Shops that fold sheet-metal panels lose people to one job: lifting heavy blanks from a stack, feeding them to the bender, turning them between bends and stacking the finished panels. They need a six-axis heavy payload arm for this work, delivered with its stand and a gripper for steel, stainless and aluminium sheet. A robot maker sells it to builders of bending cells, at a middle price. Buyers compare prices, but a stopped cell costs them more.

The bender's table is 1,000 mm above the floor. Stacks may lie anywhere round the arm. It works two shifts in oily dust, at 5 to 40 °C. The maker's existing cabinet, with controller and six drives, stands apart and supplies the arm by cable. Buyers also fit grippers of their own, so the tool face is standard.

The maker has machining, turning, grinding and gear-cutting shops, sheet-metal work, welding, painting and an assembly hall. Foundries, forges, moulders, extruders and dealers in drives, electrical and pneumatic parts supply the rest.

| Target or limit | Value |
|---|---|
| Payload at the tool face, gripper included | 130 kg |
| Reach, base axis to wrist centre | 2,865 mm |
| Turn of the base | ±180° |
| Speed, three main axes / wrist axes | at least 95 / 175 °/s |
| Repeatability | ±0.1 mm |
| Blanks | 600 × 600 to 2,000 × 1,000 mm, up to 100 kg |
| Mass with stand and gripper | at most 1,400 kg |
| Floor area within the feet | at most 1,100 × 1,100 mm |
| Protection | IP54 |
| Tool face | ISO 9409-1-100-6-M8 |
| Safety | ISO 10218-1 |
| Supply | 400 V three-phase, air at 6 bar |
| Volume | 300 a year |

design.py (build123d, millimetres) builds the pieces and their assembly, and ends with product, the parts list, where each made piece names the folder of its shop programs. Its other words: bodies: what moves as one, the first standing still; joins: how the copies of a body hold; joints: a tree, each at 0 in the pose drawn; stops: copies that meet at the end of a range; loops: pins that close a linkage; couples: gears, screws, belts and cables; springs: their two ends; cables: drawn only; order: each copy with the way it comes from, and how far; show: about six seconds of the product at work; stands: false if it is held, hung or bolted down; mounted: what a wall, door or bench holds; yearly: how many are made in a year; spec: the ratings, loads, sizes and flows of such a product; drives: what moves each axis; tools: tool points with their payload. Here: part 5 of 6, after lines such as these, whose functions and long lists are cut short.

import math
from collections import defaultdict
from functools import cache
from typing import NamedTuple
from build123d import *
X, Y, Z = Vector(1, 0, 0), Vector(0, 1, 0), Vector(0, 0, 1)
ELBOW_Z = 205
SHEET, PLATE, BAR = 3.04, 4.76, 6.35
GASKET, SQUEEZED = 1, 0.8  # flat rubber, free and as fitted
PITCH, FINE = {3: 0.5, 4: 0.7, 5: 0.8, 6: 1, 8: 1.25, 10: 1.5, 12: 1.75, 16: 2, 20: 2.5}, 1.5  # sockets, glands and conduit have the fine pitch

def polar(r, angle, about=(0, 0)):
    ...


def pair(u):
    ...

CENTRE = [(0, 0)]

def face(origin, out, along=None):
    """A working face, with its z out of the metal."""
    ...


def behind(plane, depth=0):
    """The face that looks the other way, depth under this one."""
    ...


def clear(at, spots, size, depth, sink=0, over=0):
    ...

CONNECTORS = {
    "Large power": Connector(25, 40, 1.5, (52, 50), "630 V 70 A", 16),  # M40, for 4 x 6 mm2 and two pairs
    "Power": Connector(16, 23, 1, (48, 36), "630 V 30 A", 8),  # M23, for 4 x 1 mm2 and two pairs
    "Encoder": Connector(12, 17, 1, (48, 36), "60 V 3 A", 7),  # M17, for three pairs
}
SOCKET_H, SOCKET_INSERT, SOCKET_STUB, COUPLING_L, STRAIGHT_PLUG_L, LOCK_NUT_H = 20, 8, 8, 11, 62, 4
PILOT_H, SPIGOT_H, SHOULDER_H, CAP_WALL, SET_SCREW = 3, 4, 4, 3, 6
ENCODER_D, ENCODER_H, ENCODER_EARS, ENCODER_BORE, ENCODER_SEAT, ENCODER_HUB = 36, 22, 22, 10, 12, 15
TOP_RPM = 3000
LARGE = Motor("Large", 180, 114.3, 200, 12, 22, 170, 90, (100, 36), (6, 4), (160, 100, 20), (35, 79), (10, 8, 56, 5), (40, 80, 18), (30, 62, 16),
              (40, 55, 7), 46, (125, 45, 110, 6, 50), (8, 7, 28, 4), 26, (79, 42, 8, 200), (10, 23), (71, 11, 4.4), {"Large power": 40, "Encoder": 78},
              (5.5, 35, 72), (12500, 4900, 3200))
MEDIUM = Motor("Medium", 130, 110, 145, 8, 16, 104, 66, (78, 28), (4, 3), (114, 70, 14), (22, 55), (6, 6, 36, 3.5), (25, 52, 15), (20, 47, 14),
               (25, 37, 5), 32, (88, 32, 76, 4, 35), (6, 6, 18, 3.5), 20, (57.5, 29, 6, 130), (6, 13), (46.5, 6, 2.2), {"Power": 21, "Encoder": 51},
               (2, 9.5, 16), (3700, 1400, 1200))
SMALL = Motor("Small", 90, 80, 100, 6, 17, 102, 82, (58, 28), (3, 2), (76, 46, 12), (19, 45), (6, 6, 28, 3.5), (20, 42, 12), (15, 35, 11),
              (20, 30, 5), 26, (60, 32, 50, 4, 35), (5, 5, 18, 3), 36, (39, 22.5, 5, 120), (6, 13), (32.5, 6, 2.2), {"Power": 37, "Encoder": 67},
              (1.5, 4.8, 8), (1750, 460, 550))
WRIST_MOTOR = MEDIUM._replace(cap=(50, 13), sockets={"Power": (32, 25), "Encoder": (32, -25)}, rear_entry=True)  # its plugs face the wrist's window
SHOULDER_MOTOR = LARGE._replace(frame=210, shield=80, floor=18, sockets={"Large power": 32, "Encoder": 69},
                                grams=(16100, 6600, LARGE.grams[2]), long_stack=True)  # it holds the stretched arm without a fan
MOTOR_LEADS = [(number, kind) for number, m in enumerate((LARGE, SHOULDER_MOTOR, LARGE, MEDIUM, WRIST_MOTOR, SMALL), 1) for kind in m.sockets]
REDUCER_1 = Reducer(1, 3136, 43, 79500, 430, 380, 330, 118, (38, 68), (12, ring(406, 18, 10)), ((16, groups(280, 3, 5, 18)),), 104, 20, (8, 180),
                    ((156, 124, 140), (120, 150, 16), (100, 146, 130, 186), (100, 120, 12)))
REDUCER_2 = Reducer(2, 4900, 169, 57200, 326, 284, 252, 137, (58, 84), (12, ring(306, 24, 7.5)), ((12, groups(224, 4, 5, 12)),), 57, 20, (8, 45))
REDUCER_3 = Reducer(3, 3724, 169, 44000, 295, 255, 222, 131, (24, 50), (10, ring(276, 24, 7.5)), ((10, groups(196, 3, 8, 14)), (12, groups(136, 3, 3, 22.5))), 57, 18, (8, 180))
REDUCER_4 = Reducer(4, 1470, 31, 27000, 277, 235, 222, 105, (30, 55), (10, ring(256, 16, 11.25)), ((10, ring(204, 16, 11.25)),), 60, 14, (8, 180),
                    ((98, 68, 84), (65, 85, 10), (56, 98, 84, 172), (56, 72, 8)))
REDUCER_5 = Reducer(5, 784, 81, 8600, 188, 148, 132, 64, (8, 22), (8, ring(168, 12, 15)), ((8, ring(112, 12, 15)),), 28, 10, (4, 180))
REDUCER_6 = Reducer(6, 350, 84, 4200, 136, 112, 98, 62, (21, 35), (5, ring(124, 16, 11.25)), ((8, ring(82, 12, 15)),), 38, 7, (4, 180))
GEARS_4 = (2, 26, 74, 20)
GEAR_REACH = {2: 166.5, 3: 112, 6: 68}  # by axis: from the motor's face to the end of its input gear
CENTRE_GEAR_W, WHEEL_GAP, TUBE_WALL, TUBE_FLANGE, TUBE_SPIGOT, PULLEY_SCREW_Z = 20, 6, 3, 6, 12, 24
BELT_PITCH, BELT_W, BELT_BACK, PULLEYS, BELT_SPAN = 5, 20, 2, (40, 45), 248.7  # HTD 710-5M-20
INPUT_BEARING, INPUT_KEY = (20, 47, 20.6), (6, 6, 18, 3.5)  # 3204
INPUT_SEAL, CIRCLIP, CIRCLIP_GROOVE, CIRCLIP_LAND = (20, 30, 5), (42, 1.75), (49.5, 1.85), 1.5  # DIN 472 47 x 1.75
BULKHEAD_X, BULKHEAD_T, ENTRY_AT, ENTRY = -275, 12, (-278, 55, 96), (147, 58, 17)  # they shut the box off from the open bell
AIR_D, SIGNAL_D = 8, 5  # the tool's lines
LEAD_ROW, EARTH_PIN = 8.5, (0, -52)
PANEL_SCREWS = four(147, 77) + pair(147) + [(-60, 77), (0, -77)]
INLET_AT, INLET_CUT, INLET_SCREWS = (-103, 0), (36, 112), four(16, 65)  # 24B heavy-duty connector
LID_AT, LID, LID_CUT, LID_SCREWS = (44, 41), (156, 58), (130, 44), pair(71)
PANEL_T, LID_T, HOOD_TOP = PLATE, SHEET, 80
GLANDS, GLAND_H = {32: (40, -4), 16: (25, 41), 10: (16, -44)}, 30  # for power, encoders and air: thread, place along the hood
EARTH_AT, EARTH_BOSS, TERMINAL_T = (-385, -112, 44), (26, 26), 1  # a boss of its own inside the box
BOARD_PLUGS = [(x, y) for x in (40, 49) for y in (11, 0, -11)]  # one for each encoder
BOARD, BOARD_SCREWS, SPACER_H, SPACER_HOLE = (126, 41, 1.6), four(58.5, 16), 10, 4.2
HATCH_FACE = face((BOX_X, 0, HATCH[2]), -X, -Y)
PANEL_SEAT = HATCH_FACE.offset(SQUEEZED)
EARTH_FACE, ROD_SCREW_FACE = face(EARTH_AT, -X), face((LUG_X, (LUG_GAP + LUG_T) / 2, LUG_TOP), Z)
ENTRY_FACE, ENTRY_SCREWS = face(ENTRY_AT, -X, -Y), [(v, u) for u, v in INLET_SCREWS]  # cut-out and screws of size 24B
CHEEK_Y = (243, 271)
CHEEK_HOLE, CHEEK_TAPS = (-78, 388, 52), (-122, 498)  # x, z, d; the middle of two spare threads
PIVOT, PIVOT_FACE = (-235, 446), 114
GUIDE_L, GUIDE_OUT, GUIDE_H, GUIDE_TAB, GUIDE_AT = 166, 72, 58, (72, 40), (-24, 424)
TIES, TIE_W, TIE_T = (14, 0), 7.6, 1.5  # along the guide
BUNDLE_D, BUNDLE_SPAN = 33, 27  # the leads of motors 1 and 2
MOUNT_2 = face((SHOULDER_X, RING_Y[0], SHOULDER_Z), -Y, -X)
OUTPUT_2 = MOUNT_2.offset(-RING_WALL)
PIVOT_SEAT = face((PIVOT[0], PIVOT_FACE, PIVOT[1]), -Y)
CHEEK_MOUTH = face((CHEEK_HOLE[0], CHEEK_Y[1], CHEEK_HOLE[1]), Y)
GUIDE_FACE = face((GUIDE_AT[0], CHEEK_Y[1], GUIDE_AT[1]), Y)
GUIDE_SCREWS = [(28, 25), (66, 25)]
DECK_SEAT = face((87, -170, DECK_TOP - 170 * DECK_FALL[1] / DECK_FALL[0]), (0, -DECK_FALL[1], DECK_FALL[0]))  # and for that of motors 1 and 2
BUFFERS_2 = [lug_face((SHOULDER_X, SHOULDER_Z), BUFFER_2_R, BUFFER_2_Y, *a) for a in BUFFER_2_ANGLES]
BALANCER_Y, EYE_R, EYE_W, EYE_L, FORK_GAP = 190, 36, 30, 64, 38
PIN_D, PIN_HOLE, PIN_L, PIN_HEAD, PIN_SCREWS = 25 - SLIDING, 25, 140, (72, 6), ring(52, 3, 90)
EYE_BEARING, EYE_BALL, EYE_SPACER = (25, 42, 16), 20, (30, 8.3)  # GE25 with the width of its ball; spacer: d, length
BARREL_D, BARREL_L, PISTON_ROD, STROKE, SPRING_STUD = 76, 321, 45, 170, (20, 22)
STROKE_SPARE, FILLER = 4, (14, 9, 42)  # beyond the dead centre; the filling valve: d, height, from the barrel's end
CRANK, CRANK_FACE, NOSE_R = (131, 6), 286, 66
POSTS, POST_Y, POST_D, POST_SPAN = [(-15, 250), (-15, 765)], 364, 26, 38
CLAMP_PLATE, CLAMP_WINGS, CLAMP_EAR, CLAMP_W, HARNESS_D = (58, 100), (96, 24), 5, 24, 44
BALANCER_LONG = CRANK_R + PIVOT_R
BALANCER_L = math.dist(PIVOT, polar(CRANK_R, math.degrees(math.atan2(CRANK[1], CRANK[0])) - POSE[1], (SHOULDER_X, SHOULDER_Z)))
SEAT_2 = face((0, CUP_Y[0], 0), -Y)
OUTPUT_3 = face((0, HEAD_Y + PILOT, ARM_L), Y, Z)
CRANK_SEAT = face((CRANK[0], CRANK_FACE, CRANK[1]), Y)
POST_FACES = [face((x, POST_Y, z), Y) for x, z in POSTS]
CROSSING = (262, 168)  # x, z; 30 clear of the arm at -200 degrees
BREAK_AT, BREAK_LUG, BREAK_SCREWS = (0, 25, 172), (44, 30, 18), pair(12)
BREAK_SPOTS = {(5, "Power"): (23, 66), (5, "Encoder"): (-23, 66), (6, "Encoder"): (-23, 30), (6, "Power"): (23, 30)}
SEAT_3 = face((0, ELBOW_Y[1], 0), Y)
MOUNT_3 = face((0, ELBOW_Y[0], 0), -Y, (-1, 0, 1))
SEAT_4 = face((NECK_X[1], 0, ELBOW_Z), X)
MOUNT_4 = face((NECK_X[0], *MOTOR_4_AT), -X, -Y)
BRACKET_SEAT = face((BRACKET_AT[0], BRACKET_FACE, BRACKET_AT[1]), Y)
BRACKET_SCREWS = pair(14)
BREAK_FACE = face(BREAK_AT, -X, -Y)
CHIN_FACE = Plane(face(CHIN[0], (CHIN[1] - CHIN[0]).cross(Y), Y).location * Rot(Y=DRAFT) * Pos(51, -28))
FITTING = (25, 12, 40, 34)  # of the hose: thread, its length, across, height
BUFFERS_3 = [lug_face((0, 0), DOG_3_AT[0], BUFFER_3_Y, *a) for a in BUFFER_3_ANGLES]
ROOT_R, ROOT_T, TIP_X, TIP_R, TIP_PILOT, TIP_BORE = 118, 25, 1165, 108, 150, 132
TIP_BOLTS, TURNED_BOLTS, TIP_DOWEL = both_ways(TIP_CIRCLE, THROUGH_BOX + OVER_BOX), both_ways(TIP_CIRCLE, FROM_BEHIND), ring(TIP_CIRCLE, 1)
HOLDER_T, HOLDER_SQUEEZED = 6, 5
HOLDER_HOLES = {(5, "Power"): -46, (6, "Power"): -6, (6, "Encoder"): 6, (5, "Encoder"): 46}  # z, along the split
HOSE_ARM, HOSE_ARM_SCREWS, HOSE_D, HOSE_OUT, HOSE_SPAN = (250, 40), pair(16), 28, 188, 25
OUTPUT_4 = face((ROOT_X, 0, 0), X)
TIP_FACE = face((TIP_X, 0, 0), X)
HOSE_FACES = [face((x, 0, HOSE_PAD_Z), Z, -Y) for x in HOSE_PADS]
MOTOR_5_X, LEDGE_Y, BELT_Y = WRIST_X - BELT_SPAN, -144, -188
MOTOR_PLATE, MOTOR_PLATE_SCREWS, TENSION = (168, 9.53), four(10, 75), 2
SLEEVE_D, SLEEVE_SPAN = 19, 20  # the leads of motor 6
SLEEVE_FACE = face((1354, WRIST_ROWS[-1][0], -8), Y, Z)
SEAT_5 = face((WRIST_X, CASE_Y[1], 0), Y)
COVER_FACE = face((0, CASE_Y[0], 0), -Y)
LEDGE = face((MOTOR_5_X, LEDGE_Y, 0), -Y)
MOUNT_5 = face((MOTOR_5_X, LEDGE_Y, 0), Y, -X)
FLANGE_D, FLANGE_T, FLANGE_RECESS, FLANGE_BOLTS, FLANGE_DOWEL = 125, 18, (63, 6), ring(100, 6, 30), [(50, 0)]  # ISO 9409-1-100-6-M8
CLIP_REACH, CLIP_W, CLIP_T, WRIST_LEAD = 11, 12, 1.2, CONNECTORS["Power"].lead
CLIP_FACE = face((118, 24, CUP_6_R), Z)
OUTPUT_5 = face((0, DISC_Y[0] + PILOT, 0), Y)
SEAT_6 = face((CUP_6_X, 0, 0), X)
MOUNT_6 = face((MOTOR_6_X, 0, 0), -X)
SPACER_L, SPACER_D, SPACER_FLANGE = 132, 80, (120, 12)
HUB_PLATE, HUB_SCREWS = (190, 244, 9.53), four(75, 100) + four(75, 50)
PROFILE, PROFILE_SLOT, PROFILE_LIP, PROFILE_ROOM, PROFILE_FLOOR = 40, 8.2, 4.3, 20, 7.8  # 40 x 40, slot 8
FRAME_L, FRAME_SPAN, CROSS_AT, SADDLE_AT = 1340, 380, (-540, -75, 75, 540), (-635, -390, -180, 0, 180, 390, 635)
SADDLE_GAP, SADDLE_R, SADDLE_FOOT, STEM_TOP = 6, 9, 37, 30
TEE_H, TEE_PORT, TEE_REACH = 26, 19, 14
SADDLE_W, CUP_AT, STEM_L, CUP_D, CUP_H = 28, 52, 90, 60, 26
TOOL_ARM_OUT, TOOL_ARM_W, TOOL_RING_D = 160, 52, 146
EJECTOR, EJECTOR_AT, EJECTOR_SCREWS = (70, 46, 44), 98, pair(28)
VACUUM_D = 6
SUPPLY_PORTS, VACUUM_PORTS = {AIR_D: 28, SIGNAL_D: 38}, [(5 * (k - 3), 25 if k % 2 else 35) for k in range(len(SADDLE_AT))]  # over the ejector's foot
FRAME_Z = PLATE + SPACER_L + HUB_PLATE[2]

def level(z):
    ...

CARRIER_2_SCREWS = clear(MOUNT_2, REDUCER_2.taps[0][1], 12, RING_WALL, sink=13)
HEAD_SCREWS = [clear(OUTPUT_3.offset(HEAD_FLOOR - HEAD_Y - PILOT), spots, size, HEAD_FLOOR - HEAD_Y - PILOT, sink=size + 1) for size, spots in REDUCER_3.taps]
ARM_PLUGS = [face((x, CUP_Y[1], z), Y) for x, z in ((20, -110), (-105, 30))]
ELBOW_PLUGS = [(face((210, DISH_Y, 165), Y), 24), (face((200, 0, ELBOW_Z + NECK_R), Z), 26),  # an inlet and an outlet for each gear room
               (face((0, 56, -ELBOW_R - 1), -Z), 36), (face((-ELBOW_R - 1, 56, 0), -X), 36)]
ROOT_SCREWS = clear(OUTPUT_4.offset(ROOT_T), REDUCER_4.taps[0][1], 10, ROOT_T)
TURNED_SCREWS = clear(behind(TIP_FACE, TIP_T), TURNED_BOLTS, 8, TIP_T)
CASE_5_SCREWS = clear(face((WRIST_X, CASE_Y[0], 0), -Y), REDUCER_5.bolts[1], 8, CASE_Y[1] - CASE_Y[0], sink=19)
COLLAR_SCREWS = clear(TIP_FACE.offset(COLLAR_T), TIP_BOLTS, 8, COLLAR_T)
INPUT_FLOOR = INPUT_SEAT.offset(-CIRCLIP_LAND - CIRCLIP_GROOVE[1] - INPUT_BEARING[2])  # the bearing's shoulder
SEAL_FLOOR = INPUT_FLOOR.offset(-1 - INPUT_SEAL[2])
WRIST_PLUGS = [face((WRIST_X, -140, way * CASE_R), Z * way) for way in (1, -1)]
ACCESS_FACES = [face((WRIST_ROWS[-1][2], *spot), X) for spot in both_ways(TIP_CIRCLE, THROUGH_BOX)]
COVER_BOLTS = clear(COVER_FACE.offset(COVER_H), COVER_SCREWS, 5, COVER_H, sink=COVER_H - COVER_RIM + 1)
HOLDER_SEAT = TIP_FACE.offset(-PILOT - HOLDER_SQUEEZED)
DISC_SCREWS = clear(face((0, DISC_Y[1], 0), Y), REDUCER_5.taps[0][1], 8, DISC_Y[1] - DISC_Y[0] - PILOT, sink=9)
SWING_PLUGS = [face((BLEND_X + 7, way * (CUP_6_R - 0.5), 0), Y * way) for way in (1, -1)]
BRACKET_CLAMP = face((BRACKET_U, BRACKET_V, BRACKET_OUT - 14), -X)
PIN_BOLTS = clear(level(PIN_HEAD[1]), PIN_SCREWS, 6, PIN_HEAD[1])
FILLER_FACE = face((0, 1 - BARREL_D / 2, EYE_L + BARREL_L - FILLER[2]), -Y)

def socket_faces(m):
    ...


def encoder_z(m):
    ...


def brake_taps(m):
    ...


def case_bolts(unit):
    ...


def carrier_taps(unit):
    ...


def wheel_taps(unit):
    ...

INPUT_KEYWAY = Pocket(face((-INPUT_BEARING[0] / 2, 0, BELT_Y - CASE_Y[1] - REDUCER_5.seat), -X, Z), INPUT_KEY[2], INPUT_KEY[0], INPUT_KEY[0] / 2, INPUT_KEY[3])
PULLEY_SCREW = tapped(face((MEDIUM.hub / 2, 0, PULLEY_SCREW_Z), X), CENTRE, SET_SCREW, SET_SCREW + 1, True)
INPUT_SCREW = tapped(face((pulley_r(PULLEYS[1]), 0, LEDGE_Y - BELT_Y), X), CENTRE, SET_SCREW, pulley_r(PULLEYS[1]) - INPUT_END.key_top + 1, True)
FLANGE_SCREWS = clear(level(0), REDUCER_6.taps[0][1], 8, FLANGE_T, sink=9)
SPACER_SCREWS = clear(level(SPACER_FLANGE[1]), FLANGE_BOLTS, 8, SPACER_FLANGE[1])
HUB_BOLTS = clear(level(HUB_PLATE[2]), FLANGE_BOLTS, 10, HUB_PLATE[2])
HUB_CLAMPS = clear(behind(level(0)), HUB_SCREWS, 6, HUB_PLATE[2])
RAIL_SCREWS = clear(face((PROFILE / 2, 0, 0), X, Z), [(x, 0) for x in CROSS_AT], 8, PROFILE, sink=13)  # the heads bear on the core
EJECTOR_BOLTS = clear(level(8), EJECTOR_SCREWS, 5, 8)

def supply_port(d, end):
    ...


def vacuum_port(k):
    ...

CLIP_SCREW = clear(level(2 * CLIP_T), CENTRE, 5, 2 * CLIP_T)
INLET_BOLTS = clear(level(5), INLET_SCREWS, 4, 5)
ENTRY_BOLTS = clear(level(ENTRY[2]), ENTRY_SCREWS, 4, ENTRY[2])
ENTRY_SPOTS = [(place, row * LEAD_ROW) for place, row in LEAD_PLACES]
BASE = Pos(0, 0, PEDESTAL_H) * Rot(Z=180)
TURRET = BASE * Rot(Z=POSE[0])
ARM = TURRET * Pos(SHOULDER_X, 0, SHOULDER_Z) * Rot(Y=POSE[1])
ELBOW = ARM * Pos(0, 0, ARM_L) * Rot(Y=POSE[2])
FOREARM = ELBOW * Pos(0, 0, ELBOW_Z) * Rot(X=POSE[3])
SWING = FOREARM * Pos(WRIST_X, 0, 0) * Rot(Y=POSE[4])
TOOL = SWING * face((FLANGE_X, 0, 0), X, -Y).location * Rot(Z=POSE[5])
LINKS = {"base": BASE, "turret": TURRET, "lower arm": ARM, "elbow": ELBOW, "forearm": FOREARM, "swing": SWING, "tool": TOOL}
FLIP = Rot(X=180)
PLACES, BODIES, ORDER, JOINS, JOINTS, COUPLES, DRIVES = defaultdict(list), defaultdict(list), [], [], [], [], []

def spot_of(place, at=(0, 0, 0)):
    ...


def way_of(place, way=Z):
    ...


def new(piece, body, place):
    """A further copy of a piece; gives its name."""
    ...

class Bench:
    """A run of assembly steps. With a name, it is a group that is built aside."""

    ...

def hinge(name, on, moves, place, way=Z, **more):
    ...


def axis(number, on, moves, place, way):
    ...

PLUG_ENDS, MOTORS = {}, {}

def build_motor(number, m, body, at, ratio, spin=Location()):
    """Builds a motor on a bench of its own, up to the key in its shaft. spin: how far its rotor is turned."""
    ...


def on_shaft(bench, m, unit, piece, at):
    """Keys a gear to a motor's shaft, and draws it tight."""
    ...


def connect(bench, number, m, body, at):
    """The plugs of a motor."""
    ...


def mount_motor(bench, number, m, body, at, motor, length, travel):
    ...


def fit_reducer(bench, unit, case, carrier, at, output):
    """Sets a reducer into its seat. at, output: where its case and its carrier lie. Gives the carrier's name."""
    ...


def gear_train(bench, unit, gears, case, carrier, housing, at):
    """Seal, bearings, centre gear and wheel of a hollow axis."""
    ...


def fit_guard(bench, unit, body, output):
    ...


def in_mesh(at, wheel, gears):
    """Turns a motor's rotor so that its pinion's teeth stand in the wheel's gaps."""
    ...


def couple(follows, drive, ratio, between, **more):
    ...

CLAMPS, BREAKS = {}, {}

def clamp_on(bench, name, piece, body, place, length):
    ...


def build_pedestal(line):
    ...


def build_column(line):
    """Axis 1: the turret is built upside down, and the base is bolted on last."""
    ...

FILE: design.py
def build_shoulder(line):
    """Axis 2 and its balancer."""
    bench, unit = Bench("lower arm"), REDUCER_2
    at = ARM * SEAT_2.offset(unit.seat).location
    bench.put("Lower arm", "lower arm", ARM)
    bench.plugs("lower arm", ARM_PLUGS)
    fit_reducer(bench, unit, "lower arm", "turret", at, TURRET * OUTPUT_2.location)
    bench.screws("lower arm", at, case_bolts(unit), 50)
    for seat in BUFFERS_2:
        line.put("Buffer", "turret", TURRET * seat.location, Z, 30)
    line.take(bench, way_of(TURRET, Y), 100)
    line.screws("turret", TURRET, CARRIER_2_SCREWS, 40, "Painted screw")
    place = TURRET * MOUNT_2.location * FLIP
    motor = build_motor(2, SHOULDER_MOTOR, "turret", place, unit.ratio - 1)
    gear = on_shaft(motor, SHOULDER_MOTOR, unit, "Reducer 2 input gear", place)
    mount_motor(line, 2, SHOULDER_MOTOR, "turret", place, motor, 40, 200)
    axis(2, "turret", "lower arm", ARM, Y)
    couple("rotor 2", "axis 2", 1 - unit.ratio, [gear, "Reducer 2 case-1"], unit=True)

    head, foot = (ARM * Pos(CRANK[0], BALANCER_Y, CRANK[1])).position, (TURRET * Pos(PIVOT[0], BALANCER_Y, PIVOT[1])).position
    across = Vector(way_of(TURRET, Y))
    barrel, rod = Plane(head, across, foot - head).location, Plane(foot, across, head - foot).location
    bench = Bench("balancer")
    parts = bench.step([new("Gas spring barrel", "barrel", barrel), new("Gas spring rod", "piston", rod), new("Gas spring valve", "barrel", barrel * FILLER_FACE.location)])
    bellows = bench.put("Bellows", "barrel", barrel, Z, 260, (parts[0], "press"))
    bench.put("Bellows clamp", "barrel", barrel * Pos(0, 0, EYE_L + BARREL_L - 11), Z, 260, (bellows, "clamp"))
    for body, end, link in (("barrel", barrel, "lower arm"), ("piston", rod, "turret")):
        place = end * Plane((0, 0, 0), Z, X).location * Pos(0, 0, -EYE_W / 2)
        eye = bench.put("Balancer eye", body, place, -X, 40)
        bench.bearing("GE25", link, body, place * Pos(0, 0, (EYE_W - EYE_BEARING[2]) / 2), Z, 40, seat=eye)
        for way in (Location(), FLIP):
            bench.put("Balancer spacer", link, place * Pos(0, 0, EYE_W / 2) * way * Pos(0, 0, EYE_BALL / 2), Z, 20)
    line.steps.append({"group": bench.name, "steps": bench.steps})  # it is pinned as drawn, and charged afterwards through its valve
    line.steps.append({"put": ["@balancer"], "turn": {"at": spot_of(barrel), "axis": way_of(TURRET, Y), "angle": 22}, "from": way_of(barrel * Rot(X=22)), "travel": 600})
    for link, seat in (("lower arm", CRANK_SEAT), ("turret", PIVOT_SEAT)):
        line.put("Balancer pin", link, LINKS[link] * seat.location, Z, PIN_L + 5)
        line.screws(link, LINKS[link] * seat.location, PIN_BOLTS, 16)
    hinge("balancer pin", "lower arm", "barrel", barrel, X, range=[-96, 42])  # what the range of axis 2 asks of it
    longest = BALANCER_LONG + STROKE_SPARE - BALANCER_L
    JOINTS.append({"name": "balancer stroke", "type": "slide", "on": "barrel", "moves": "piston", "at": spot_of(rod), "axis": way_of(barrel), "range": [longest - STROKE, longest]})
    return barrel, rod


def fit_break(line):
    """The sockets at which the wrist's harness begins, and its plugs."""
    bench, plate = Bench("socket plate"), ELBOW * BREAK_FACE.location
    bench.put("Socket plate", "elbow", plate)
    for (number, kind), spot in BREAK_SPOTS.items():
        BREAKS[number, kind] = plate * Pos(spot) * FLIP
        bench.put(f"{kind} socket", "elbow", BREAKS[number, kind], Z, 20)
        bench.put(f"{kind} lock nut", "elbow", plate * Pos(*spot, SHEET), Z, 20)
    line.take(bench, way_of(plate), 40)
    line.screws("elbow", plate, clear(level(SHEET), BREAK_SCREWS, 6, SHEET), 12)
    for (_, kind), place in BREAKS.items():
        line.put(f"{kind} straight plug", "elbow", place, Z, 30)


def build_elbow(line):
    """Axes 3 and 4."""
    bench, unit = Bench("elbow"), REDUCER_3
    housing = bench.put("Elbow housing", "elbow", ELBOW)
    bench.plugs("elbow", [at for at, _ in ELBOW_PLUGS])
    at = ELBOW * SEAT_3.offset(unit.seat).location
    carrier = fit_reducer(bench, unit, "elbow", "lower arm", at, ARM * OUTPUT_3.location)
    bench.screws("elbow", at, case_bolts(unit), 45, "Painted screw")
    for seat in BUFFERS_3:
        bench.put("Buffer", "elbow", ELBOW * seat.location, Z, 30)
    line.take(bench, way_of(ELBOW, -Y), 100)
    for holes, length in zip(HEAD_SCREWS, (45, 40)):
        line.screws("lower arm", ARM, holes, length, "Painted screw")
    place = ELBOW * MOUNT_3.location * FLIP
    motor = build_motor(3, LARGE, "elbow", place, unit.ratio)
    gear = on_shaft(motor, LARGE, unit, "Reducer 3 input gear", place)
    mount_motor(line, 3, LARGE, "elbow", place, motor, 40, 140)
    axis(3, "lower arm", "elbow", ELBOW, Y)
    couple("rotor 3", "axis 3", -unit.ratio, [gear, carrier], unit=True)

    unit = REDUCER_4
    at, output = ELBOW * SEAT_4.offset(unit.seat).location, FOREARM * OUTPUT_4.location
    sleeve, wheel, seat = gear_train(line, unit, GEARS_4, "elbow", "forearm", housing, at)
    carrier = fit_reducer(line, unit, "elbow", "forearm", at, output)
    line.screws("elbow", at, case_bolts(unit), 45, "Painted screw")
    fit_guard(line, unit, "forearm", output)
    fit_break(line)
    place = ELBOW * MOUNT_4.location * FLIP
    spin = in_mesh(place, seat, GEARS_4)
    motor = build_motor(4, MEDIUM, "elbow", place, unit.ratio * GEARS_4[2] / GEARS_4[1], spin)
    gear = on_shaft(motor, MEDIUM, unit, "Pinion 4", place * spin)
    mount_motor(line, 4, MEDIUM, "elbow", place, motor, 30, 100)
    forearm = line.put("Forearm", "forearm", FOREARM, X, 60)
    line.screws("forearm", FOREARM, ROOT_SCREWS, 45, "Painted screw", aside=(1, 1))
    line.dowel(8, "forearm", FOREARM * TIP_FACE.location * Pos(TIP_DOWEL[0]), forearm)
    holder = FOREARM * HOLDER_SEAT.location
    line.put("Lead holder", "forearm", holder, Z, 20)
    line.put("Lead holder", "forearm", holder * Pos(0, 0, HOLDER_T) * Rot(Y=180), -Z, 20)
    axis(4, "elbow", "forearm", FOREARM, X)
    couple("centre gear 4", "axis 4", unit.ratio, [sleeve, carrier], unit=True)
    couple("rotor 4", "centre gear 4", -GEARS_4[2] / GEARS_4[1], [gear, wheel])


def build_wrist(line):
    """Axes 5 and 6."""
    bench, unit = Bench("wrist"), REDUCER_5
    housing = bench.put("Wrist housing", "forearm", FOREARM)
    bench.plugs("forearm", WRIST_PLUGS)
    at = FOREARM * SEAT_5.offset(unit.seat).location
    bench.put(f"Lip seal {INPUT_SEAL[0]}", "forearm", FOREARM * SEAL_FLOOR.location, Z, 90, (housing, "press"))
    group = Bench("input shaft 5")
    shaft = group.put("Reducer 5 input shaft", "input 5", at)
    group.bearing("3204", "input 5", "forearm", FOREARM * INPUT_FLOOR.location, -Z, 80, shaft, housing)
    bench.take(group, way_of(at), 110)  # pressed home by the outer ring
    bench.put("Circlip", "forearm", FOREARM * INPUT_FLOOR.offset(INPUT_BEARING[2]).location, Z, 60, (housing, "snap"))
    carrier = fit_reducer(bench, unit, "forearm", "swing", at, SWING * OUTPUT_5.location)
    bench.screws("forearm", FOREARM, CASE_5_SCREWS, 70)
    place, plate = FOREARM * MOUNT_5.location * FLIP, FOREARM * LEDGE.location
    motor = build_motor(5, WRIST_MOTOR, "forearm", place, unit.ratio * PULLEYS[1] / PULLEYS[0])
    motor.put("Motor plate", "forearm", plate, Z, 70)
    motor.screws("forearm", place, clear(behind(level(-MEDIUM.flange)), MEDIUM.mounts, MEDIUM.screw, MEDIUM.flange), 25)
    small = motor.put("Motor pulley", "rotor 5", place, Z, MEDIUM.shaft[1] + 10)
    motor.put("Set screw M6x6", "rotor 5", place * PULLEY_SCREW.face.location, Z, 12)
    bench.take(motor, way_of(plate), 280)
    bench.screws("forearm", plate, clear(level(MOTOR_PLATE[1]), MOTOR_PLATE_SCREWS, 6, MOTOR_PLATE[1]), 20)
    bench.put("Input key", "input 5", at * INPUT_KEYWAY.face.offset(-INPUT_KEY[3]).location, Z, 10, (shaft, "press"))
    belt = bench.put("Belt", "forearm", plate * Pos(0, 0, LEDGE_Y - BELT_Y), Z, 40)  # tensioned by sliding the motor's plate
    pulley_at = plate * Pos(BELT_SPAN, 0, 0) * Rot(Z=180)
    large = bench.put("Input pulley", "input 5", pulley_at, Z, 40)
    bench.put("Set screw M6x6", "input 5", pulley_at * INPUT_SCREW.face.offset(SET_SCREW + 1 - INPUT_SCREW.depth).location, Z, 30)
    bench.put("Cover gasket", "forearm", FOREARM * COVER_FACE.location, Z, 40)
    cover = FOREARM * Pos(0, -SQUEEZED, 0)
    bench.put("Belt cover", "forearm", cover, -Y, 40)
    bench.screws("forearm", cover, COVER_BOLTS, 16, "Painted screw")
    line.take(bench, way_of(FOREARM, X), 60)
    line.screws("forearm", FOREARM, COLLAR_SCREWS, 30, "Painted screw", aside=(0, 1))
    line.screws("forearm", FOREARM, TURNED_SCREWS, 35, "Painted screw")
    line.several("Access plug", "forearm", [FOREARM * seat.location for seat in ACCESS_FACES], Z, 20)
    connect(line, 5, WRIST_MOTOR, "forearm", place)  # through the window
    line.put("Swing housing", "swing", SWING, Y, 30)
    line.screws("swing", SWING, DISC_SCREWS, 30, "Painted screw")
    line.plugs("swing", SWING_PLUGS)
    axis(5, "forearm", "swing", SWING, Y)
    hinge("input 5", "forearm", "input 5", at, -Z)
    couple("input 5", "axis 5", -unit.ratio, [shaft, carrier], unit=True)
    COUPLES.append({"follows": "rotor 5", "drive": "input 5", "between": [small, large], "belt": belt})

    unit = REDUCER_6
    at = SWING * SEAT_6.offset(unit.seat).location
    carrier = fit_reducer(line, unit, "swing", "tool", at, TOOL * Pos(0, 0, -FLANGE_T))
    line.screws("swing", at, case_bolts(unit), 25, "Painted screw")
    flange = line.put("Tool flange", "tool", TOOL, Z, 30)
    line.screws("tool", TOOL, FLANGE_SCREWS, 20)
    place = SWING * MOUNT_6.location * FLIP
    motor = build_motor(6, SMALL, "swing", place, unit.ratio)
    gear = on_shaft(motor, SMALL, unit, "Reducer 6 input gear", place)
    motor.o_ring(SMALL.pilot, "swing", place)
    ORDER.append({"group": motor.name, "steps": motor.steps})
    line.steps.append({"put": ["@motor 6"], "path": [way_of(place, Z * -(GEAR_REACH[6] + 8)), way_of(SWING, Y * 150)]})
    line.screws("swing", place, clear(behind(level(-SMALL.flange)), SMALL.mounts, SMALL.screw, SMALL.flange), 25)
    connect(line, 6, SMALL, "swing", place)
    axis(6, "swing", "tool", TOOL, Z)
    couple("rotor 6", "axis 6", unit.ratio, [gear, carrier], unit=True)
    return flange


def build_dress(line):
    """The connector panel with the batteries, and the brackets of harness and hose."""
    panel, earth = BASE * PANEL_SEAT.location, BASE * EARTH_FACE.location
    line.put("Ring terminal", "base", earth, Z, 50)
    line.screws("base", earth, clear(level(TERMINAL_T), CENTRE, 6, TERMINAL_T), 12)
    line.put("Cable entry", "base", BASE * ENTRY_FACE.location, Z, 170)
    line.screws("base", BASE * ENTRY_FACE.location, ENTRY_BOLTS, 25)
    line.put("Panel gasket", "base", BASE * HATCH_FACE.location, Z, 30)
    line.put("Connector panel", "base", panel, Z, 30)
    line.screws("base", panel, clear(level(PANEL_T), PANEL_SCREWS, 6, PANEL_T), 14, "Painted screw")
    inlet, lid = panel * Pos(*INLET_AT, PANEL_T), panel * Pos(*LID_AT, PANEL_T + SQUEEZED)
    line.put("Lid gasket", "base", panel * Pos(*LID_AT, PANEL_T), Z, 30)
    line.step([new("Inlet housing", "base", inlet * Rot(Z=180)), new("Inlet hood", "base", inlet)], way_of(inlet), 30)
    line.screws("base", inlet, INLET_BOLTS, 10)
    for d, (_, v) in GLANDS.items():
        line.put(f"Gland {d}", "base", inlet * Pos(0, v, HOOD_TOP), Z, 30)
    bench, inward = Bench("battery lid"), lid * Pos(0, 0, LID_T) * FLIP
    plate = bench.put("Battery lid", "base", lid)
    JOINS.extend([post, plate, "press"] for post in bench.several("Standoff", "base", [inward * Pos(spot) for spot in BOARD_SCREWS], -Z, 20))
    bench.put("Battery board", "base", inward * Pos(0, 0, SPACER_H), Z, 20)
    bench.screws("base", inward, clear(level(SPACER_H + BOARD[2]), BOARD_SCREWS, 3, BOARD[2]), 8)
    line.take(bench, way_of(lid), 50)
    line.screws("base", lid, clear(level(LID_T), LID_SCREWS, 4, LID_T), 8)

    clamp_on(line, "motor leads", "Bundle clamp", "turret", TURRET * DECK_SEAT.location, 12)
    guide = TURRET * GUIDE_FACE.location
    line.put("Grommet", "turret", TURRET * CHEEK_MOUTH.location, Z, 40, ("Turret-1", "press"))
    channel = line.put("Harness guide", "turret", guide, Z, 30)
    line.screws("turret", guide, clear(level(SHEET), GUIDE_SCREWS, 8, SHEET), 12)
    for x in TIES:
        line.steps.append({"put": [tie := new("Cable tie", "turret", guide * Pos(x, 0, 0))], "in_place": "tied"})
        JOINS.append([tie, channel, "tie"])
    for k, seat in enumerate(POST_FACES):
        line.put("Clamp plate", "lower arm", ARM * seat.location, Z, 30)
        clamp_on(line, f"arm {k}", "Harness clamp", "lower arm", ARM * seat.offset(SHEET).location, 20)
    bracket = ELBOW * BRACKET_SEAT.location
    bench = Bench("elbow bracket")
    bench.put("Harness bracket", "elbow", bracket)
    clamp_on(bench, "elbow", "Harness clamp", "elbow", bracket * BRACKET_CLAMP.location, 20)
    bench.several("Nut M8", "elbow", [bracket * behind(BRACKET_CLAMP, PLATE).location * Pos(spot) for spot in pair(POST_SPAN)], Z, 15)
    line.take(bench, way_of(bracket), 30)
    line.screws("elbow", bracket, clear(level(PLATE), BRACKET_SCREWS, 6, PLATE), 14)
    line.put("Hose fitting", "elbow", ELBOW * CHIN_FACE.location, Z, 30)
    for k, seat in enumerate(HOSE_FACES):
        place = FOREARM * seat.location
        line.put("Hose arm", "forearm", place, Z, 30)
        line.screws("forearm", place, clear(level(BAR), HOSE_ARM_SCREWS, 6, BAR), 14)
        clamp_on(line, f"forearm {k}", "Hose clamp", "forearm", place * Pos(HOSE_OUT, 0, 0) * FLIP, 12)
    clamp_on(line, "wrist", "Sleeve clamp", "forearm", FOREARM * SLEEVE_FACE.location, 12)
    line.put("Lead clip", "swing", SWING * CLIP_FACE.location, Z, 20)
    line.screws("swing", SWING * CLIP_FACE.location, CLIP_SCREW, 10)


STEMS, EJECTORS, HOSE_END = [], [], TOOL * Pos(TOOL_ARM_OUT, 0, 0) * FLIP

def build_tool(line):
    """The suction frame."""
    line.put("Tool hose bracket", "tool", TOOL, Z, 30)
    bench, spacer = Bench("spacer"), TOOL * Pos(0, 0, PLATE)
    sleeve = bench.put("Tool spacer", "tool", spacer)
    bench.put("Flange dowel", "tool", TOOL * Pos(*FLANGE_DOWEL[0], -9), -Z, 20, (sleeve, "press"))
    line.take(bench, way_of(TOOL), 30)
    line.screws("tool", spacer, SPACER_SCREWS, 25, aside=(1, 1))
    line.put("Hose fitting", "tool", HOSE_END, Z, 20)
    line.put("Conduit nut", "tool", TOOL * Pos(TOOL_ARM_OUT, 0, PLATE), Z, 20)

    bench, middle, hub = Bench("suction frame"), TOOL * Pos(0, 0, FRAME_Z + PROFILE / 2), spacer * Pos(0, 0, SPACER_L)
    bench.several("Cross bar", "tool", [middle * face((x, 0, 0), Y).location for x in CROSS_AT])
    under_lip = lambda x, y, turn_: TOOL * Pos(x, y, FRAME_Z + PROFILE_LIP) * FLIP * Rot(Z=turn_)
    bench.step([new("Slot nut", "tool", under_lip(*spot, 90)) for spot in HUB_SCREWS], way_of(TOOL, Y), FRAME_SPAN)
    for way in (1, -1):
        y = way * FRAME_SPAN / 2
        place = middle * Plane((0, y, 0), Y * way, X).location
        rail = bench.put("Frame rail", "tool", place, X, 30)
        bench.screws("tool", place, RAIL_SCREWS, 45)
        bench.step([new("Slot nut", "tool", under_lip(x, y, 0)) for x in SADDLE_AT], way_of(TOOL, X), FRAME_L)
        for end in (1, -1):
            bench.put("Rail cap", "tool", middle * face((end * FRAME_L / 2, y, 0), X * end).location, Z, 20, (rail, "press"))
    saddles = [TOOL * Pos(x, way * FRAME_SPAN / 2, FRAME_Z) * Rot(Z=90) for way in (1, -1) for x in SADDLE_AT]
    bench.several("Cup saddle", "tool", saddles, -Z, 50)
    bench.several("Screw M6x16", "tool", [place * Pos(0, 0, -BAR) * FLIP for place in saddles], Z, 20)
    STEMS.extend(place * Pos(*spot, SADDLE_FOOT) for place in saddles for spot in pair(CUP_AT))
    stems = bench.several("Cup stem", "tool", STEMS, Z, 40)
    bench.several("Thin nut M12", "tool", [place * Pos(0, 0, -BAR) * FLIP for place in STEMS], Z, 40)
    for k, (way, x) in enumerate((way, x) for way in (1, -1) for x in SADDLE_AT):  # on the inner stem of each pair, facing the outer stem and the hub
        first = X * -math.copysign(1, x) if (x < 0) == (way < 0) else Y * way
        nipple = lambda out, along_: TOOL * Plane((x, way * (FRAME_SPAN / 2 + out), FRAME_Z + SADDLE_FOOT - STEM_TOP), along_, -Z).location
        bench.put("Push-in tee", "tool", nipple(-CUP_AT, first), Z, 20, (stems[2 * k + (way > 0)], "press"))  # they are held by their collets
        bench.put("Push-in elbow", "tool", nipple(CUP_AT, Y * -way), Z, 20, (stems[2 * k + (way < 0)], "press"))
    ends = [place * Pos(0, 0, STEM_L) for place in STEMS]
    bench.several("Flow valve", "tool", ends, Z, 20)
    for end in ends:
        bench.step([new("Cup insert", "tool", end), new("Suction cup", "tool", end)], way_of(end), 20)
    bench.put("Hub plate", "tool", hub, -Z, 30)
    bench.screws("tool", hub, HUB_CLAMPS, 20)
    for way in (1, -1):
        EJECTORS.append(place := hub * Rot(Z=90 - 90 * way) * Pos(0, EJECTOR_AT, 0) * FLIP)
        bench.put("Ejector", "tool", place, Z, 30)
        bench.screws("tool", place, EJECTOR_BOLTS, 16)
    line.take(bench, way_of(TOOL), 80)
    line.screws("tool", hub, HUB_BOLTS, 30)


BODIES["base"] = []
LINE = Bench()
FEET = build_pedestal(LINE)
STOPS = build_column(LINE)
BARREL, PISTON = build_shoulder(LINE)
build_elbow(LINE)
FLANGE_COPY = build_wrist(LINE)
build_dress(LINE)
build_tool(LINE)


# ================================================================ cables and hoses
# A stop on a cable's way is (body, spot, direction); the direction is None where the cable finds its own.
def along(body, *spots, frame=None):
    return [(body, ((frame or LINKS[body]) * Pos(spot)).position, None) for spot in spots]


def held(body, place, way=1):
    """A stop in a clamp or plug, along its z."""
    return [(body, place.position, Vector(way_of(place)) * way)]


def through_clamp(name, way=1):
    """A stop at each side of a two-bolt clamp."""
    body, place = CLAMPS[name]
    return [stop for end in (-1, 1) for stop in held(body, place * Pos(0, 0, end * way * CLAMP_W / 2), way)]


def headed(body, *stops):
    """Stops (spot, direction)."""
    return [(body, (LINKS[body] * Pos(spot)).position, Vector(way_of(LINKS[body], way)).normalized()) for spot, way in stops]


def faired(stops):
    ways = [(b[1] - a[1]).normalized() for a, b in zip(stops, stops[1:])]
    return [(body, spot, way or (before + after).normalized()) for (body, spot, way), before, after in zip(stops, [ways[0], *ways], [*ways, ways[-1]])]


def lane(stops, r, angle):
    """The way of one lead in a bundle, r off its middle."""
    across, last, laid = Vector(0.3, 0.2, 1), None, []
    for body, spot, way in faired(stops):
        mean = way + (last or way)
        across, last = (across - mean * (across.dot(way) / mean.dot(way))).normalized(), way  # it turns with the bundle, and doesn't twist
        laid.append((body, spot + across.rotate(Axis((0, 0, 0), way), angle) * r, way))
    return laid


CABLES = []


def cable(d, finish, stops):
    CABLES.append({"d": d, "finish": finish, "through": [[body, [round(n, 1) for n in spot], [round(n, 3) for n in way]] for body, spot, way in faired(stops)]})


# The leads are free from the tray's clamps to the deck's: the slack loop shares the twist of axis 1 with the run up the guard tube.
# They are torsion cable for 360 degrees a metre each way (PTFE tape, spiral shield, PUR jacket), and lie greased in two loose PTFE sleeves
TRUNK_LOOP = [
    *through_clamp(("tray", "Harness clamp")),
    *along("base", (60, 174, 39), (160, 131, 39), (213, 33, 39), (181, -116, 39), (111, -170, 40), (30, -161, 40), (-24, -97, 54), (-24, -16, 105)),
    *headed("base", ((0, 14, 200), Z)),
]
BUNDLE_LOOP = [
    *through_clamp(("tray", "Bundle clamp")),
    *along("base", (73, 126, 34), (143, 92, 34), (176, 10, 34), (158, -55, 34), (102, -94, 36), (39, -92, 57), (-1, -61, 103)),
    *headed("base", ((0, -25, 200), Z)),
]
COLUMN_WAY = [*TRUNK_LOOP, *headed("turret", ((4, 10, 344), Z))]
HOOD_WAY = [*headed("turret", ((-20, 64, 403), (-0.34, 0.94, 0))), *held(*CLAMPS["deck"]), *headed("turret", ((-53, 151, 392), (-0.34, 0.94, 0)), ((CHEEK_HOLE[0], CHEEK_Y[0], CHEEK_HOLE[1]), Y))]
SLEEVE_WAY = [
    *held("turret", TURRET * GUIDE_FACE.location * face((TIES[-1], GUIDE_H - HARNESS_D / 2, GUIDE_OUT - SHEET - HARNESS_D / 2), X).location),
    *headed("turret", ((60, 318, 388), X)),
    *along("turret", (160, 327, 372), (255, 355, 376)),
    *along("lower arm", (16, 390, -138), (28, 400, -20), (10, 396, 130)),
    *held(*CLAMPS["arm 0"], -1),
    *along("lower arm", (-26, 392, 380), (-38, 390, 510), (-30, 390, 640)),
    *held(*CLAMPS["arm 1"], -1),
    *along("lower arm", (-8, 425, 875)),
    *along("elbow", (44, 490, -48), (100, 512, 66), (184, 462, 146), (250, 355, 168)),
    *headed("elbow", ((CROSSING[0], 270, CROSSING[1]), -Y)),
    *held(*CLAMPS["elbow"]),
    # From here it lies still, between housing and arm. The sleeve is a cloth wrap: the leads in it keep three of their diameters as a radius.
    *headed("elbow", ((CROSSING[0], 224, CROSSING[1]), -Y), ((211, 171, 194), (-0.89, 0, 0.46)), ((146, 171, 227), (-0.92, 0, 0.39)), ((90, 120, 242), (-0.12, -1, -0.05))),
]
TRUNK = COLUMN_WAY + HOOD_WAY + headed("turret", ((CHEEK_HOLE[0], CHEEK_Y[1] - 8, CHEEK_HOLE[1]), Y)) + SLEEVE_WAY
TURRET_WAY = [
    *BUNDLE_LOOP,
    *headed("turret", ((-28, -12, 386), Z)),
    *along("turret", (13, -22, 446), (60, -51, 447), (86, -105, 398)),
    *through_clamp("motor leads", -1),
    *headed("turret", ((86, -260, 424), (0, -0.35, 1))),
]
BAY_WAY = along("elbow", (91, 66, 215), (105, 20, 154), (97, -49, 136), (80, -130, 138))
FOREARM_WAY = [*headed("elbow", ((145, 0, ELBOW_Z), X)), *headed("forearm", ((345, 0, 0), X)), *along("forearm", (560, 0, -20), (820, 0, -24), (1020, 0, -14))]
WRIST_SLEEVE = [*along("forearm", (1262, 76, -1), (1302, 107, -2)), *headed("forearm", ((1340, 113.5, -8), X)), *held(*CLAMPS["wrist"]), *headed("forearm", ((1368, 113.5, -8), X)),
                *along("forearm", (1432, 155, -32), (1500, 186, -36)), *along("swing", (0, 158, 12))]
WRIST_COLOURS = {"Power": "#e8703c rubber", "Encoder": "#b8b8b4 rubber"}
TO_BREAK = {
    (5, "Power"): along("elbow", (57, 85, 257), (-27, 64, 257), (-47, 23, 244)),
    (5, "Encoder"): along("elbow", (48, 92, 252), (-13, 99, 245), (-33, 69, 239)),
    (6, "Power"): along("elbow", (44, 86, 226), (-29, 70, 216), (-53, 24, 206)),
    (6, "Encoder"): along("elbow", (49, 93, 213), (-15, 100, 203), (-34, 70, 200)),
}
FOREARM_LANES = {(5, "Power"): 120, (6, "Power"): 210, (6, "Encoder"): 300, (5, "Encoder"): 30}
BRANCHES = {
    (1, "Large power"): along("turret", (76, -277, 597)),
    (1, "Encoder"): along("turret", (84, -296, 600), (52, -284, 684)),
    (2, "Large power"): along("turret", (112, -316, 506)),
    (2, "Encoder"): along("turret", (112, -340, 506)),
    (3, "Large power"): along("elbow", (44, -196, 146), (-20, -232, 160)),
    (3, "Encoder"): along("elbow", (50, -222, 140), (-28, -270, 148)),
    (4, "Power"): along("elbow", (66, -184, 160), (24, -206, 166)),
    (4, "Encoder"): along("elbow", (40, -170, 166), (-8, -200, 168)),
    # The leads of motor 5 lie in a loop, long enough to bring their plugs out through the window.
    (5, "Power"): along("forearm", (1212, 22, -46), (1252, 56, -43), (1330, 62, -53), (1373, 66, -10), (1351, 80, 22)),
    (5, "Encoder"): along("forearm", (1212, 22, 46), (1252, 54, 46), (1330, 72, 53), (1375, 84, 10), (1351, 85, -22)),
    (6, "Power"): along("swing", (60, 124, 48), (102, 84, 68)) + held("swing", SWING * CLIP_FACE.location * face((-CLIP_REACH, 0, WRIST_LEAD / 2 + 1), -Y).location)
    + along("swing", (84, -12, 90), (26, -14, 99), (-28, 0, 96), (-58, 40, 94), (-53, 84, 74)),
    (6, "Encoder"): along("swing", (-36, 146, 50), (-72, 116, 70)),
}
HOSE_WAY = [
    *held("elbow", ELBOW * CHIN_FACE.offset(FITTING[3]).location),
    *along("elbow", (318, 50, -52), (398, 8, -108), (500, -50, -92)),
    *along("forearm", (625, -150, -150), (715, -275, -25), (640, -378, 48), (532, -362, 74), (505, -265, 80), (585, -196, 76)),
    *held(*CLAMPS["forearm 0"], -1),
    *held(*CLAMPS["forearm 1"], -1),
    *along("forearm", (1220, -250, 84), (1380, -400, 88), (1510, -470, 55), (1610, -390, 18)),
    *along("tool", (205, 10, -215), (164, 0, -120)),
    *held("tool", HOSE_END * Pos(0, 0, FITTING[3]), -1),
]
CHIN_WAY = [*along("elbow", (92, 88, 196), (116, 74, 134), (158, 70, 83)), *held("elbow", ELBOW * CHIN_FACE.offset(-26).location)]


def from_inlet(across, place):
    """Where a lead leaves the inserts of the connector."""
    return held("base", BASE * PANEL_SEAT.location * Pos(INLET_AT[0] + across, INLET_AT[1] + place, PANEL_T), -1)


def into_base(pin):
    """From the connector through the bulkhead."""
    place, across = ENTRY_SPOTS[pin]
    return from_inlet(-across, place) + [stop for z in (ENTRY[2], -BULKHEAD_T) for stop in held("base", BASE * ENTRY_FACE.location * Pos(place, across, z), -1)]


def in_trunk(pin, further=()):
    """The thick lead of motor 3 lies in the middle of the harness, and nine thin ones round it."""
    return lane([*TRUNK, *further], 0 if pin == 4 else 14.5, 40 * pin + 16)


def lay_motor_leads():
    for pin, lead in enumerate(MOTOR_LEADS):
        number, kind = lead
        d, finish = CONNECTORS[kind].lead, WRIST_COLOURS[kind] if number == 6 else "black rubber"
        if number < 3:
            way = into_base(pin) + lane(TURRET_WAY, 10 if kind == "Encoder" else d / 2, 90 * pin - 90)
        else:
            way = into_base(pin) + in_trunk(pin, () if lead in BREAKS else BAY_WAY)
        if lead in BREAKS:
            cable(d, "black rubber", way + TO_BREAK[lead] + held("elbow", BREAKS[lead] * Pos(0, 0, -SOCKET_STUB)) + held("elbow", BREAKS[lead] * Pos(0, 0, SOCKET_INSERT)))
            way = held("elbow", BREAKS[lead] * Pos(0, 0, STRAIGHT_PLUG_L)) + lane(FOREARM_WAY, 8, FOREARM_LANES[lead])
            way += headed("forearm", *[((TIP_X + x, 0, HOLDER_HOLES[lead]), X) for x in (-20, 0)])
        if number == 6:
            way += lane(along("forearm", (1212, 22, 0)) + WRIST_SLEEVE, 4, 180 * (pin + 1))
        cable(d, finish, way + BRANCHES[lead] + held(*PLUG_ENDS[lead], -1))
    for way in (HOOD_WAY, faired(TRUNK)[-len(SLEEVE_WAY) :]):
        cable(HARNESS_D, "#c9cbce plastic", way)
    cable(SLEEVE_D, "#c4c4c0 rubber", WRIST_SLEEVE)
    for d, way in ((HARNESS_D, TRUNK_LOOP), (BUNDLE_D, BUNDLE_LOOP)):
        cable(d, "white plastic", way)


def wire_motor(m, body, at):
    """The three phases in their insulating sleeve, the thermal protector, the brake and the encoder to their sockets."""
    (r, hole, wire), (power, signal) = m.lead_way, (at * seat.location for seat in socket_faces(m).values())
    top, floor, back, gap = m.joint + SPIGOT_H + 4, m.joint - m.floor, encoder_z(m), m.well / 2 - 3
    free = lambda *spots: along(body, *spots, frame=at)
    down = lambda spot, *levels: [stop for z in levels for stop in held(body, at * Pos(*spot, z), -1)]
    into = lambda place, u=0, v=0: [stop for z in (0, SOCKET_INSERT) for stop in held(body, place * Pos(u, v, z))]
    if m.rear_entry:  # past the brake, and round behind it
        phases = down((r, 0), top, back + 6) + free((42, -12, back - 7)) + into(power, -1)
        thermal = down(m.thermal_way, top, floor) + free((*polar(gap, -30), back + 8)) + into(power, 2.5, 3)
        brake, encoder = free((28, -32, back)) + into(power, -2, 3.5), free((*polar(ENCODER_D / 2, 38), back - 5), (28, 22, back - 10))
    else:
        z = m.joint - min(m.sockets.values())
        phases = down((r, 0), top, z + 3 * wire + 8) + into(power, 0, 0.7)
        thermal = down(m.thermal_way, top, floor + 3) + free((m.well / 2 + 2, -4.5, z - 1)) + into(power, -wire - 1, -1)
        brake, encoder = free((m.brake[0] / 2, 0, z - wire - 1)) + into(power, 0, -wire - 1), free((ENCODER_D / 2, 0, back - 9), (m.brake[0] / 2, 0, back - 3))
    for k, colour in enumerate(("red", "white", "black")):
        cable(wire, f"{colour} plastic", lane(phases, 0.58 * wire, 120 * k))
    cable(hole - 0.4, "white rubber", faired(phases)[:-1])
    for angle in (0, 180):
        cable(1.6, "blue plastic", lane(brake, 0.9, angle))
        cable(1.2, "orange plastic", lane(thermal, 0.7, angle))
    for k, colour in enumerate(("grey", "green", "red")):  # a twisted pair each for 5 V, data and the battery
        cable(2, f"{colour} plastic", lane(encoder + into(signal), 1.2, 120 * k))


def lay_tool_lines():
    """Air and signals to one ejector and on to the other; from each, a vacuum tube to every pair of cups."""
    for pin, d, finish in ((12, AIR_D, "white plastic"), (13, SIGNAL_D, "black rubber")):
        port = lambda k, end, way: held("tool", EJECTORS[k] * supply_port(d, end).location, way)
        z, through = PLATE + SPACER_L - SUPPLY_PORTS[d], held("tool", HOSE_END * Pos(0, 0, -FITTING[1]), -1)
        way = into_base(pin) + in_trunk(pin) + lane(CHIN_WAY + HOSE_WAY + through, 36 / d / 1.35, 180 * pin)
        cable(d, finish, way + along("tool", (150, 30, 62), (92, 84, z)) + port(0, 1, -1))
        cable(d, finish, port(0, -1, 1) + along("tool", (-66, 84, z), (-92, 0, z - 4), (-66, -84, z)) + port(1, 1, -1))
    cable(HOSE_D, "black rubber", HOSE_WAY)
    low = lambda x, y, height, out: held("tool", TOOL * face((x, y, FRAME_Z - height), out, Z).location)
    port_h = TEE_PORT + STEM_TOP - SADDLE_FOOT
    for rail, way in enumerate((1, -1)):
        for k, x in enumerate(SADDLE_AT):
            y, on, rank = way * (FRAME_SPAN / 2 - CUP_AT), X * math.copysign(1, x), abs(k - len(SADDLE_AT) // 2)
            run = held("tool", EJECTORS[rail] * vacuum_port(k if way > 0 else len(SADDLE_AT) - 1 - k).location)
            run += low(on.X * 70, y + way * (22 - 7 * rank), 26, on) if rank else low(-26, y + way * 26, 34, -X) + low(-46, y + way * 13, 18, Y * -way)
            if rank > 1:  # inside the nearer stems, along the rails
                lie = y - way * (7 * rank + 2)
                run += low(on.X * 150, lie, 8, on) + low(x - on.X * 80, lie, 5, on)
            cable(VACUUM_D, "white plastic", run + low(x - on.X * TEE_REACH, y, port_h, on))
            branch = [(TEE_REACH, port_h), (CUP_AT, 19), (2 * CUP_AT - TEE_REACH, port_h)]
            cable(VACUUM_D, "white plastic", [stop for out, height in branch for stop in low(x, y + way * out, height, Y * way)])


def lay_base_cables():
    """Power, encoder and air lines from the cabinet, the base's earth and the batteries' leads."""
    inlet = BASE * PANEL_SEAT.location * Pos(*INLET_AT, PANEL_T)
    floor = along("base", (-646, 107, 36), (-690, 93, -41), (-684, 75, -157), (-632, 66, -296), (-600, 84, -402), (-580, 158, -457), (-564, 330, -468))
    for (d, (_, v)), r, angle, finish in zip(GLANDS.items(), (7, 17.5, 23), (180, 0, 245), ("black rubber", "black rubber", "#3c5a78 plastic")):
        way = held("base", inlet * Pos(0, v, HOOD_TOP + GLAND_H)) + lane(floor, r, angle)
        cable(d, finish, held("base", inlet * Pos(0, v, 36)) + way)
        if not angle:  # the encoder cable's braided sleeve
            cable(d + 2, "#c9cbce plastic", way[:2])
    body, spot, way = faired(floor)[3]
    cable(58, "white plastic", [(body, spot + way * end * TIE_W / 2, way) for end in (-1, 1)])  # a tie holds the three together
    terminal = held("base", BASE * EARTH_FACE.location * face((24, 0, 3.25), X).location, -1)
    cable(4.5, "#9ab82a plastic", from_inlet(*EARTH_PIN) + along("base", (-392, 70, 42), (-386, -20, 42)) + terminal)
    board = BASE * PANEL_SEAT.location * Pos(*LID_AT, PANEL_T + SQUEEZED + LID_T) * FLIP * Pos(0, 0, SPACER_H + BOARD[2])
    for k, spot in enumerate(BOARD_PLUGS):  # each meets the third pair of an encoder lead on two contacts of the connector
        body, start, way = into_base(2 * k + 1)[0]
        across = along("base", (-374 + 3 * k, -50, 140 - 4 * k), (-372 + 3 * k, 30, 100 + 6 * k), frame=BASE)
        cable(2.5, "red plastic", held("base", board * Pos(*spot, 9)) + across + [(body, start + way * 16, -way), (body, start, -way)])


lay_motor_leads()
for motor_ in MOTORS.values():
    wire_motor(*motor_)
lay_tool_lines()
lay_base_cables()


# ================================================================ the product
ORANGE, BLACK, STEEL, ZINC, ALUMINIUM = "#f08c14 paint", "black paint", "steel", "zinc steel", "aluminium"
IRON, A356, S235, AL6061, AL6063 = "ductile iron", "aluminium A356", "mild steel S235", "aluminium 6061-T6", "aluminium 6063-T6"
C45, CASE_STEEL, TOUGH_STEEL, NBR = "steel C45", "case-hardening steel 16MnCr5", "alloy steel 42CrMo4", "rubber NBR"
SEALS = {sizes[0]: sizes for sizes in (LARGE.seal, MEDIUM.seal, SMALL.seal, INPUT_SEAL, REDUCER_1.hollow[3], REDUCER_4.hollow[3])}


def made(material, finish, *names):
    return {name: {"folder": name.lower().replace(" ", "_"), "material": material, "finish": finish} for name in names}


def bought(name, finish, material, grams=None, threads=()):
    return {"bought": name, "finish": finish, "material": material, **({"grams": round(grams)} if grams else {}), **({"threads": list(threads)} if threads else {})}


def thread(male, d, z0, z1, pitch=None):
    return {"male": male, "d": d, "pitch": pitch or PITCH[d], "from": [0, 0, z0], "to": [0, 0, z1]}


def threads_of(*patterns):
    return [{"male": False, "d": h.size, "pitch": h.pitch, "from": spot_of(h.face.location, (*spot, 0)), "to": spot_of(h.face.location, (*spot, -h.depth))}
            for h in patterns if h.kind == "tap" for spot in h.spots]


def parallel_key(sizes):
    return bought("parallel key DIN 6885 A {}x{}x{}".format(*sizes), STEEL, "steel")


def motor_pieces(m):
    size, brake = m.name, f"spring-applied holding brake 24 V {m.rating[2]} N m"
    kw, torque, _ = m.rating
    winding = f"frameless servo motor 400 V {kw} kW {torque} N m at {round(kw * 9550 / torque, -2):.0f} rpm, {TOP_RPM} rpm at most, stator {m.stator[0]}{', long stack' * m.long_stack}, with thermal protector"
    return {
        **made(AL6061, BLACK, f"{size} motor flange", f"{m.rear_name} motor cap"),
        **made(AL6063, BLACK, f"{m.stack_name} motor frame", f"{m.shield_name} motor shield"),
        **made(C45, STEEL, f"{m.stack_name} motor shaft"),
        **made(S235, ZINC, f"{size} bearing plate"),
        **made(NBR, "black rubber", f"{size} cap gasket"),
        f"{m.stack_name} stator": bought(winding, "copper", "steel", m.grams[0]),
        f"{m.stack_name} rotor": bought(winding, STEEL, "steel", m.grams[1]),
        f"{size} brake": bought(brake, ZINC, "steel", 0.9 * m.grams[2], threads_of(brake_taps(m))),
        f"{size} brake disc": bought(brake, "dark grey paint", "steel", 0.1 * m.grams[2]),
        f"{size} key": parallel_key(m.key),
        f"{size} brake key": parallel_key(m.brake_key),
        f"{size} wave washer": {**bought(f"wave washer to preload a bearing of {m.rear[1]}", "blackened steel", "spring steel"), "flexible": True},
    }


def connector_pieces(kind):
    stub, d, pitch, _, rating, _ = CONNECTORS[kind]
    use, grams = kind.split()[-1].lower(), d * d / 9
    coupling = lambda male: thread(male, d, SOCKET_H - COUPLING_L, SOCKET_H, pitch)
    return {
        f"{kind} socket": bought(f"{use} socket M{d}, {rating}, keyed, sealed, with lock nut and earthed shell", "blackened steel", "brass", grams,
                                 [thread(True, stub, 0, -SOCKET_STUB, FINE), coupling(True)]),
        f"{kind} plug": bought(f"{use} plug M{d}, {rating}, keyed, angled", "black plastic", "PA6-GF30", 1.5 * grams, [coupling(False)]),
        f"{kind} short plug": bought(f"{use} plug M{d}, {rating}, keyed, angled, short", "black plastic", "PA6-GF30", 1.2 * grams, [coupling(False)]),
        f"{kind} straight plug": bought(f"{use} plug M{d}, {rating}, keyed, straight", "black plastic", "PA6-GF30", 1.2 * grams, [coupling(False)]),
        f"{kind} lock nut": bought(f"lock nut M{stub}x1.5", "chrome", "brass", threads=[thread(False, stub, 0, LOCK_NUT_H, FINE)]),
    }


def reducer_pieces(unit):
    n, name = unit.axis, f"two-stage cycloidal reducer {unit.rated} N m, ratio {unit.ratio}"
    pieces = {
        f"Reducer {n} case": bought(name, ORANGE, "steel", 0.36 * unit.grams, threads_of(case_bolts(unit))),
        f"Reducer {n} carrier": bought(name, STEEL, "steel", 0.55 * unit.grams, threads_of(*carrier_taps(unit))),
        f"Reducer {n} main bearing": bought(name, "chrome", "steel", 0.035 * unit.grams),
        f"Reducer {n} seal": bought(name, "black rubber", "rubber FKM"),
    }
    if unit.hollow:
        bushing = bought(f"cable bushing for a bore of {unit.hollow[2][0] - 2 * TUBE_WALL}", "black plastic", "PA6")
        return {**pieces, f"Reducer {n} centre gear": bought(name, STEEL, "steel", threads=threads_of(wheel_taps(unit))), f"Tube bushing {n}": bushing}
    if unit is REDUCER_5:
        return {**pieces, "Reducer 5 input shaft": bought(name, STEEL, "steel")}
    return {**pieces, f"Reducer {n} input gear": bought(name, STEEL, "steel")}
